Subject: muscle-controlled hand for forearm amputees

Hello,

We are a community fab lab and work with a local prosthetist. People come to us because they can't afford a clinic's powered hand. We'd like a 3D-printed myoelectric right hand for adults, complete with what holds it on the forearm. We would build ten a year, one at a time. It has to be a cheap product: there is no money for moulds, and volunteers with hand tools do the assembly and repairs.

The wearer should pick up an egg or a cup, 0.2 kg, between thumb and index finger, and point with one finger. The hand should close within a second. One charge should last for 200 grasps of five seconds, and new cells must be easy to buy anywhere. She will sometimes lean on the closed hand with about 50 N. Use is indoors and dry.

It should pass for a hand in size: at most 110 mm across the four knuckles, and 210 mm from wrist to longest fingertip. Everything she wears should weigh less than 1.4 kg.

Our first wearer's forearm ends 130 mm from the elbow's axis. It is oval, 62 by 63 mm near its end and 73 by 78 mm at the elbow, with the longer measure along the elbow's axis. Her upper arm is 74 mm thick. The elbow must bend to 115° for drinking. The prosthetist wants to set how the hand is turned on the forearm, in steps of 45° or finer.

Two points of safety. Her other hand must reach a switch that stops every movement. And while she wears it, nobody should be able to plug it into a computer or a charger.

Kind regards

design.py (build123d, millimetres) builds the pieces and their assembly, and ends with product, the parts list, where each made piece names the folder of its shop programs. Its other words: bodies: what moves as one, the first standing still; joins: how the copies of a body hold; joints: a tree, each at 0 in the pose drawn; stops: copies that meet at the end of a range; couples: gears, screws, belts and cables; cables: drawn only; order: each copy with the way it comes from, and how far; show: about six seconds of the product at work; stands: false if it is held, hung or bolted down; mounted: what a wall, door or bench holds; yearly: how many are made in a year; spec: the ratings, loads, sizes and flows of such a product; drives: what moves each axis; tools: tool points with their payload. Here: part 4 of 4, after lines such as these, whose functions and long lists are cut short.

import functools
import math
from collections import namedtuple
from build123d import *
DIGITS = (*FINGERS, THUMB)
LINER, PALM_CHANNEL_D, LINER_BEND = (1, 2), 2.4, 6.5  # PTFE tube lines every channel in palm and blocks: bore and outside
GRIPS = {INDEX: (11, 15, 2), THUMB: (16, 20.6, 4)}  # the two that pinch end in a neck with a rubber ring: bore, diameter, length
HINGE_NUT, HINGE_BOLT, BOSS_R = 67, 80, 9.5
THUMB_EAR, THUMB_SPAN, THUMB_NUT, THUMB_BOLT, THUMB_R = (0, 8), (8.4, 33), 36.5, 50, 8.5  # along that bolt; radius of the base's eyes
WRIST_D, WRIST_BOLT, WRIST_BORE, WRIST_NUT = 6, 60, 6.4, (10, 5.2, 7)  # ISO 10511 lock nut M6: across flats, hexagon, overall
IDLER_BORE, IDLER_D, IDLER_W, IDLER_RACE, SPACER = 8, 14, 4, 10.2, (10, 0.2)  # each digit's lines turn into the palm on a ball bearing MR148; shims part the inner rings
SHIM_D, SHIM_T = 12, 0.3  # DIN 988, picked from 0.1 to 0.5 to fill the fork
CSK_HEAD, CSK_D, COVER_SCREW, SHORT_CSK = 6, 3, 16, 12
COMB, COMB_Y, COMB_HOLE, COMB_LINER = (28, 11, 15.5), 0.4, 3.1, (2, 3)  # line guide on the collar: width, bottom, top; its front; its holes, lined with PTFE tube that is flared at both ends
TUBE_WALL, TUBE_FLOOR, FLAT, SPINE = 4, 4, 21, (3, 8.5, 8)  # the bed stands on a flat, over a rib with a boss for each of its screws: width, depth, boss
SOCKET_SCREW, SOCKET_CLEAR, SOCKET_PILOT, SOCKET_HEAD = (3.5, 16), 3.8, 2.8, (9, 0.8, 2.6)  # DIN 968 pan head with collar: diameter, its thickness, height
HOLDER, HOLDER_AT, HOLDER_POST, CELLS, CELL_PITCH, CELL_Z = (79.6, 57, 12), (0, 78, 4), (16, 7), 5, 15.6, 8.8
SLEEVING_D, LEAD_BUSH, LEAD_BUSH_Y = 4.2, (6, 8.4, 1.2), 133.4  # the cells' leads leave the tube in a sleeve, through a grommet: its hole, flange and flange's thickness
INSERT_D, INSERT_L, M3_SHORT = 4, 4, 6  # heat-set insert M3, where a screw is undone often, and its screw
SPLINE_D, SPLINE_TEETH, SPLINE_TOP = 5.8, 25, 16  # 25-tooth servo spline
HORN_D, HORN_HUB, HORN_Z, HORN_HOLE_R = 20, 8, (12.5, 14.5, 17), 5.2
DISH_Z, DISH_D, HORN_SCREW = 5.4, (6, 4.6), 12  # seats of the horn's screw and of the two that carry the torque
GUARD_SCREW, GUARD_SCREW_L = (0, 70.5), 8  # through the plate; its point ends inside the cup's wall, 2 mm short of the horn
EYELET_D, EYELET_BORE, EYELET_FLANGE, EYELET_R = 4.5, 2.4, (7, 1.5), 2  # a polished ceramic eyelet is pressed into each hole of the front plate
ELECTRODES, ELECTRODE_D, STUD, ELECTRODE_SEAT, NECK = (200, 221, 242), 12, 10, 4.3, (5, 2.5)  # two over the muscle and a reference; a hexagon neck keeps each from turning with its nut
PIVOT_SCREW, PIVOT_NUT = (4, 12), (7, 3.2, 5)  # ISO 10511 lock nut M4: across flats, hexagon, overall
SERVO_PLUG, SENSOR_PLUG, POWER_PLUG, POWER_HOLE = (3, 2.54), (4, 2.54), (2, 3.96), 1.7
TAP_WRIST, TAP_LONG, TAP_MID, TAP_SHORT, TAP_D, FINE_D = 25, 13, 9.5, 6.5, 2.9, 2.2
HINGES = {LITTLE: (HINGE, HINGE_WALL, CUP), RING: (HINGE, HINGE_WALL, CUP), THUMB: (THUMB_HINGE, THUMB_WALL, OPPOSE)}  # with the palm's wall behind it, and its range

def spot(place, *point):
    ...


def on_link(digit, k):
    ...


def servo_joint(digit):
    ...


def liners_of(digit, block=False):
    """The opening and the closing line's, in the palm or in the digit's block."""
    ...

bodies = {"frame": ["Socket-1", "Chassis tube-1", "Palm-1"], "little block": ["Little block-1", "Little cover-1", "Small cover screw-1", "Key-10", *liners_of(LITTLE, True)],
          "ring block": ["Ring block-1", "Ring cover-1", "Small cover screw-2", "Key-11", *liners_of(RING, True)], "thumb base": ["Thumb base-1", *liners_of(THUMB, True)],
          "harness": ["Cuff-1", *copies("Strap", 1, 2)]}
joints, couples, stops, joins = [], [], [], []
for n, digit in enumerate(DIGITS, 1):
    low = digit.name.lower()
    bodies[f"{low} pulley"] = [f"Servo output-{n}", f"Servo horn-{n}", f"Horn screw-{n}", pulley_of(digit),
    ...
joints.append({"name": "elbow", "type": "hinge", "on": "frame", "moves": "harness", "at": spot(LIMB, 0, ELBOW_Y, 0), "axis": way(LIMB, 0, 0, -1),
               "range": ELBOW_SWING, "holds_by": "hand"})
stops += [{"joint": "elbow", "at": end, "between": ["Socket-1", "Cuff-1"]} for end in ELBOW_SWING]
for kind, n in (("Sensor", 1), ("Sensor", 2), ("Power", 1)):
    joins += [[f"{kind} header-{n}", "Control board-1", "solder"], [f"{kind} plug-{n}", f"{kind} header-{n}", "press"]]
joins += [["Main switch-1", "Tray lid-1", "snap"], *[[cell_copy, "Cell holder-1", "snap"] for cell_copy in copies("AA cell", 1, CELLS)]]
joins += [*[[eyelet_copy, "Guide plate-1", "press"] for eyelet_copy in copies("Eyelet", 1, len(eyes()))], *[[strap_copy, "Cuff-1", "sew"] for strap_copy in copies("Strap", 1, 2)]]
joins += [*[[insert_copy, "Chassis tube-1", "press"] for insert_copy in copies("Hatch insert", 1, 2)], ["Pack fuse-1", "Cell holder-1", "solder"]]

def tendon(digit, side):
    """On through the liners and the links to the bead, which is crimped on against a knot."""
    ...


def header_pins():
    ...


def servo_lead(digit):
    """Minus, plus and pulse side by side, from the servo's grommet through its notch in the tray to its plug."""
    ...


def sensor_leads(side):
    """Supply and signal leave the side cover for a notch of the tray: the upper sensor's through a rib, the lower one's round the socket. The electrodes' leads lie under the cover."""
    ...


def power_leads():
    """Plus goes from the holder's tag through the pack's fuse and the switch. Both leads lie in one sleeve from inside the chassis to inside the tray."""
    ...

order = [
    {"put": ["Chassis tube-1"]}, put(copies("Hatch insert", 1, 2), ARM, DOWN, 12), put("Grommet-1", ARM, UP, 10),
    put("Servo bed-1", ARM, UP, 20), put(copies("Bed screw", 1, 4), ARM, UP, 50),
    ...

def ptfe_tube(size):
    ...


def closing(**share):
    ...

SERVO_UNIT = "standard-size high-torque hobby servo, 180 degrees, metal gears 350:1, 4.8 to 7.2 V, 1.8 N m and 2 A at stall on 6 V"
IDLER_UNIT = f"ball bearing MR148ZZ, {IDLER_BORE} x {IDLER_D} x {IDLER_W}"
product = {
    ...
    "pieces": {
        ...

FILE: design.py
        "Strap bush": {"folder": "strap_bush", "material": "aluminium 6061-T6", "finish": "aluminium"},
        **{copy[:-2]: ptfe_tube(LINER) for d in DIGITS for copy in liners_of(d) + liners_of(d, True) * (d in HINGES)}, "Comb liner": ptfe_tube(COMB_LINER),
        "Strap": {"folder": "strap", "material": "leather", "finish": "black leather"},
        **{f"{d.name} grip": {"folder": f"{d.name.lower()}_grip", "material": "rubber", "finish": "black rubber"} for d in GRIPS},
        "Cuff": {"bought": "upper-arm cuff 38 mm, padded, with hook-and-loop closure", "finish": "black fabric", "material": "fabric", "grams": 14},
        "Control board": {"folder": "control_board", "material": "FR4", "finish": "green plastic"},
        "Servo case": {"bought": SERVO_UNIT, "finish": "black plastic", "material": "PA6", "grams": 52},
        "Servo output": {"bought": SERVO_UNIT, "finish": "brass", "material": "brass C360", "grams": 3,
                         "threads": [{"male": False, "d": 3, "pitch": 0.5, "from": [0, 0, SPLINE_TOP], "to": [0, 0, SPLINE_TOP - 7]}]},
        "Servo horn": {"bought": f"round servo horn {HORN_D} mm, {SPLINE_TEETH} teeth, two holes {2 * HORN_HOLE_R} apart", "finish": "black plastic", "material": "PA6", "grams": 1},
        "Crimp bead": {"bought": "crimp bead 3.6 mm for fishing line", "finish": "chrome", "material": "brass C260", "grams": 0.2},
        "Hinge bolt": {"bought": f"ISO7380 M8x{HINGE_BOLT}"}, "Washer": {"bought": "ISO7089 M8"}, "Lock nut": {"bought": "ISO10511 M8"},
        "Wrist shim": {"bought": f"shim washer DIN 988 {WRIST_D}x{SHIM_D}x{SHIM_T}", "finish": "steel", "material": "steel DC01", "grams": 0.2},
        **{f"Bearing {part} ring": {"bought": IDLER_UNIT, "finish": "steel", "material": "bearing steel 100Cr6", "grams": grams} for part, grams in (("inner", 0.7), ("outer", 1.4))},
        "Bearing shim": {"bought": f"shim washer {IDLER_BORE}x{SPACER[0]}x{SPACER[1]}", "finish": "steel", "material": "steel DC01", "grams": 0.05},
        "Eyelet": {"bought": f"flanged ceramic thread eyelet, polished, shank {EYELET_D}, bore {EYELET_BORE}", "finish": "black plastic", "material": "ceramic", "grams": 0.3},
        "Hatch insert": {"bought": f"INSERT M3x{INSERT_L}"}, "Hatch screw": {"bought": f"ISO7380 M3x{M3_SHORT}"}, "Line washer": {"bought": "ISO7089 M2"},
        "Strap screw": {"bought": "ISO7380 M{}x{}".format(*PIVOT_SCREW)}, "Strap nut": {"bought": f"ISO10511 M{PIVOT_SCREW[0]}"},
        "Thumb bolt": {"bought": f"ISO7380 M8x{THUMB_BOLT}", "finish": "blackened steel"},
        "Wrist bolt": {"bought": f"ISO7380 M{WRIST_D}x{WRIST_BOLT}", "finish": "blackened steel"},
        "Wrist washer": {"bought": f"ISO7089 M{WRIST_D}"}, "Wrist nut": {"bought": f"ISO10511 M{WRIST_D}"},
        "Socket screw": {"bought": "pan head tapping screw with collar DIN 968 ST{}x{}".format(*SOCKET_SCREW), "finish": "stainless steel", "material": "stainless steel 304", "grams": 1.7,
                         "threads": [{"male": True, "d": SOCKET_SCREW[0], "pitch": -1.3, "from": [0, 0, 0], "to": [0, 0, -SOCKET_SCREW[1]]}]},
        "Back cover screw": {"bought": f"WOOD 3x{COVER_SCREW}"},
        **{name: {"bought": f"WOOD 3x{SHORT_CSK}"} for name in ("Small cover screw", "Holder screw")},
        **{name: {"bought": f"TAPPING {TAP_D}x{TAP_MID}"} for name in ("Bed screw", "Servo screw")},
        "Tray screw": {"bought": f"TAPPING {TAP_D}x{TAP_LONG}"}, "Front guard screw": {"bought": f"TAPPING {TAP_D}x{GUARD_SCREW_L}", "finish": "blackened steel"},
        **{name: {"bought": f"TAPPING {TAP_D}x{TAP_MID}", "finish": "blackened steel"} for name in ("Plate screw", "Guard screw")},
        **{name: {"bought": f"TAPPING {FINE_D}x{TAP_SHORT}"} for name in ("Line screw", "Sensor screw", "Side cover screw", "Lid screw")},
        "Collar screw": {"bought": f"TAPPING {TAP_D}x{TAP_WRIST}"}, "Pulley screw": {"bought": f"TAPPING {FINE_D}x{TAP_MID}"},
        "Clip screw": {"bought": f"TAPPING {FINE_D}x{TAP_LONG}", "finish": "blackened steel"},
        "Horn screw": {"bought": f"ISO7045 M3x{HORN_SCREW}"}, "Electrode nut": {"bought": "ISO10511 M3"},
        "Ring terminal": {"bought": "crimp ring terminal M3, 0.25 to 0.5 mm2", "finish": "tin", "material": "brass C260", "grams": 0.3},
        "Electrode": {"bought": "dry EMG electrode, 12 mm stainless dome with hexagon neck and M3 stud", "finish": "stainless steel", "material": "stainless steel 316", "grams": 2,
                      "threads": [{"male": True, "d": 3, "pitch": 0.5, "from": [0, 0, NECK[1]], "to": [0, 0, STUD]}]},
        "Muscle sensor": {"bought": "muscle sensor (EMG) module 25 x 25, +-5 V 5 mA, rectified output", "finish": "red plastic", "material": "FR4", "grams": 4},
        **{f"{kind} {part}": {"bought": f"keyed {name}, {count} poles, {pitch} mm, {amps} A", "finish": finish, "material": "PA6", "grams": 0.5}
           for kind, (count, pitch), amps in (("Servo", SERVO_PLUG, 3), ("Sensor", SENSOR_PLUG, 3), ("Power", POWER_PLUG, 10))
           for part, name, finish in (("header", "shrouded header", "white plastic"), ("plug", "crimp plug", "black plastic"))},
        "Main switch": {"bought": "SWITCH rocker"}, "AA cell": {"bought": "CELL AA", "grams": 26},  # rechargeable NiMH, 1.2 V, 2 Ah
        "Pack fuse": {"bought": "resettable PTC strap fuse for cell packs, sleeved, 15 V, holds 4.2 A, trips at 7.6 A, 0.02 ohm", "finish": "yellow plastic", "material": "HDPE", "grams": 0.6},
        "Grommet": {"bought": f"rubber grommet, bore {SLEEVING_D}, for a {LEAD_BUSH[0]} mm hole in a {TUBE_WALL} mm wall", "finish": "black rubber", "material": "rubber", "grams": 0.2},
        "Cell holder": {"bought": f"holder for {CELLS} AA NiMH cells in series, 6 V, with spring contacts", "finish": "black plastic", "material": "PP", "grams": 20},
    },
    "bodies": bodies, "joins": joins, "joints": joints, "couples": couples, "stops": stops,
    # At its rating a servo pulls 67 N on a finger's line and 57 N on the thumb's. Eyelet, bearing and liners pass on 70 % and 56 % of it.
    # At the tip of a straight digit, by its weakest joint, palm hinges included: little 2.9 N, ring 3.3, middle 3.7, index 3.9, thumb 3.6.
    # Half closed, with the line's friction on the edges of its holes (0.2), each gives 5.2 N or more; a pinch of 0.2 kg between bare tips (0.3) needs 3.3 N, and between the rubber rings (0.6) 1.6 N.
    # The filament pins are the weakest part: they bear 16 N sideways on a fingertip.
    "drives": [{"joint": servo_joint(d), "by": [f"Servo case-{n}", f"Servo output-{n}"], "rated": 0.63, "peak": 1.8, "speed": 300, "brake": False} for n, d in enumerate(DIGITS, 1)],
    # The whole hand holds 0.2 kg, a cup or an egg; here each tip carries all of it
    "tools": [{"on": f"{d.name} end link-1", "at": spot(on_link(d, len(d.links) - 1), d.links[-1], 0, 0), "payload_kg": 0.2} for d in DIGITS],
    # Rails. +6V: five NiMH AA cells (0.3 ohm with holder, fuses and leads), through the PTC fuse on the holder, which opens on a short in any lead,
    # the main switch (the stop: it cuts every drive), and on the board a cut-off transistor, a 10 A time-lag fuse and a transistor that blocks reversed cells.
    # The PTC takes a lasting overload, and resets; the board's fuse carries every start and stall, and only backs it up in a short.
    # A servo draws 0.7 A at its rating and 2 A at stall; all five stalled, for a moment, 6.5 A at 4 V.
    # A shunt in each servo's return, read on A3 to A7, tells the controller that a digit has met the object: it holds that servo at 0.7 A, and all five at 2.5 A, which leaves 5.25 V.
    # The controller reads the rail on A2, and sounds the buzzer on D13 from 5.9 V at rest. At 4.9 V, 1 V a cell, the cut-off takes every load off the cells.
    # +5V: from +6V through a step-up converter and a linear regulator, 60 mA, steady whatever the servos draw; controller and sensors. -5V: charge pump, 10 mA; sensors.
    # Each servo has its driver and potentiometer inside, and one three-core lead (minus, +6V, pulse) to its header: ring D3, little D5, thumb D6, index D9, middle D10.
    # Each muscle sensor has four wires (+5V, ground, signal, -5V) to its header, read on A0 and A1, and three leads to its electrodes. There are no brakes or fans.
    "cables": [*[tendon(d, side) for d in DIGITS for side in (1, -1)], *[w for d in DIGITS for w in servo_lead(d)],
               *sensor_leads(-1), *sensor_leads(1), *power_leads(), *header_pins()],
    "order": order,
    "show": [{"move": closing(little=0.2, ring=0.2, middle=0.3, index=0.66, thumb=0.62), "seconds": 1.2}, {"move": closing(), "seconds": 0.9},
             {"move": {**closing(little=0.5, ring=0.5, middle=0.5, index=0.5, thumb=0.45), "elbow": 90}, "seconds": 1.1},
             {"move": {**closing(little=0.9, ring=0.9, middle=0.9, thumb=0.3), "elbow": 0}, "seconds": 1},
             {"move": closing(little=0.9, ring=0.9, middle=0.9, index=0.9, thumb=0.45), "seconds": 0.9}, {"move": closing(), "seconds": 1.1}],
    "stands": False, "mounted": ["Socket-1"],
    "spec": {"grams": 1130, "volts": 6},
}
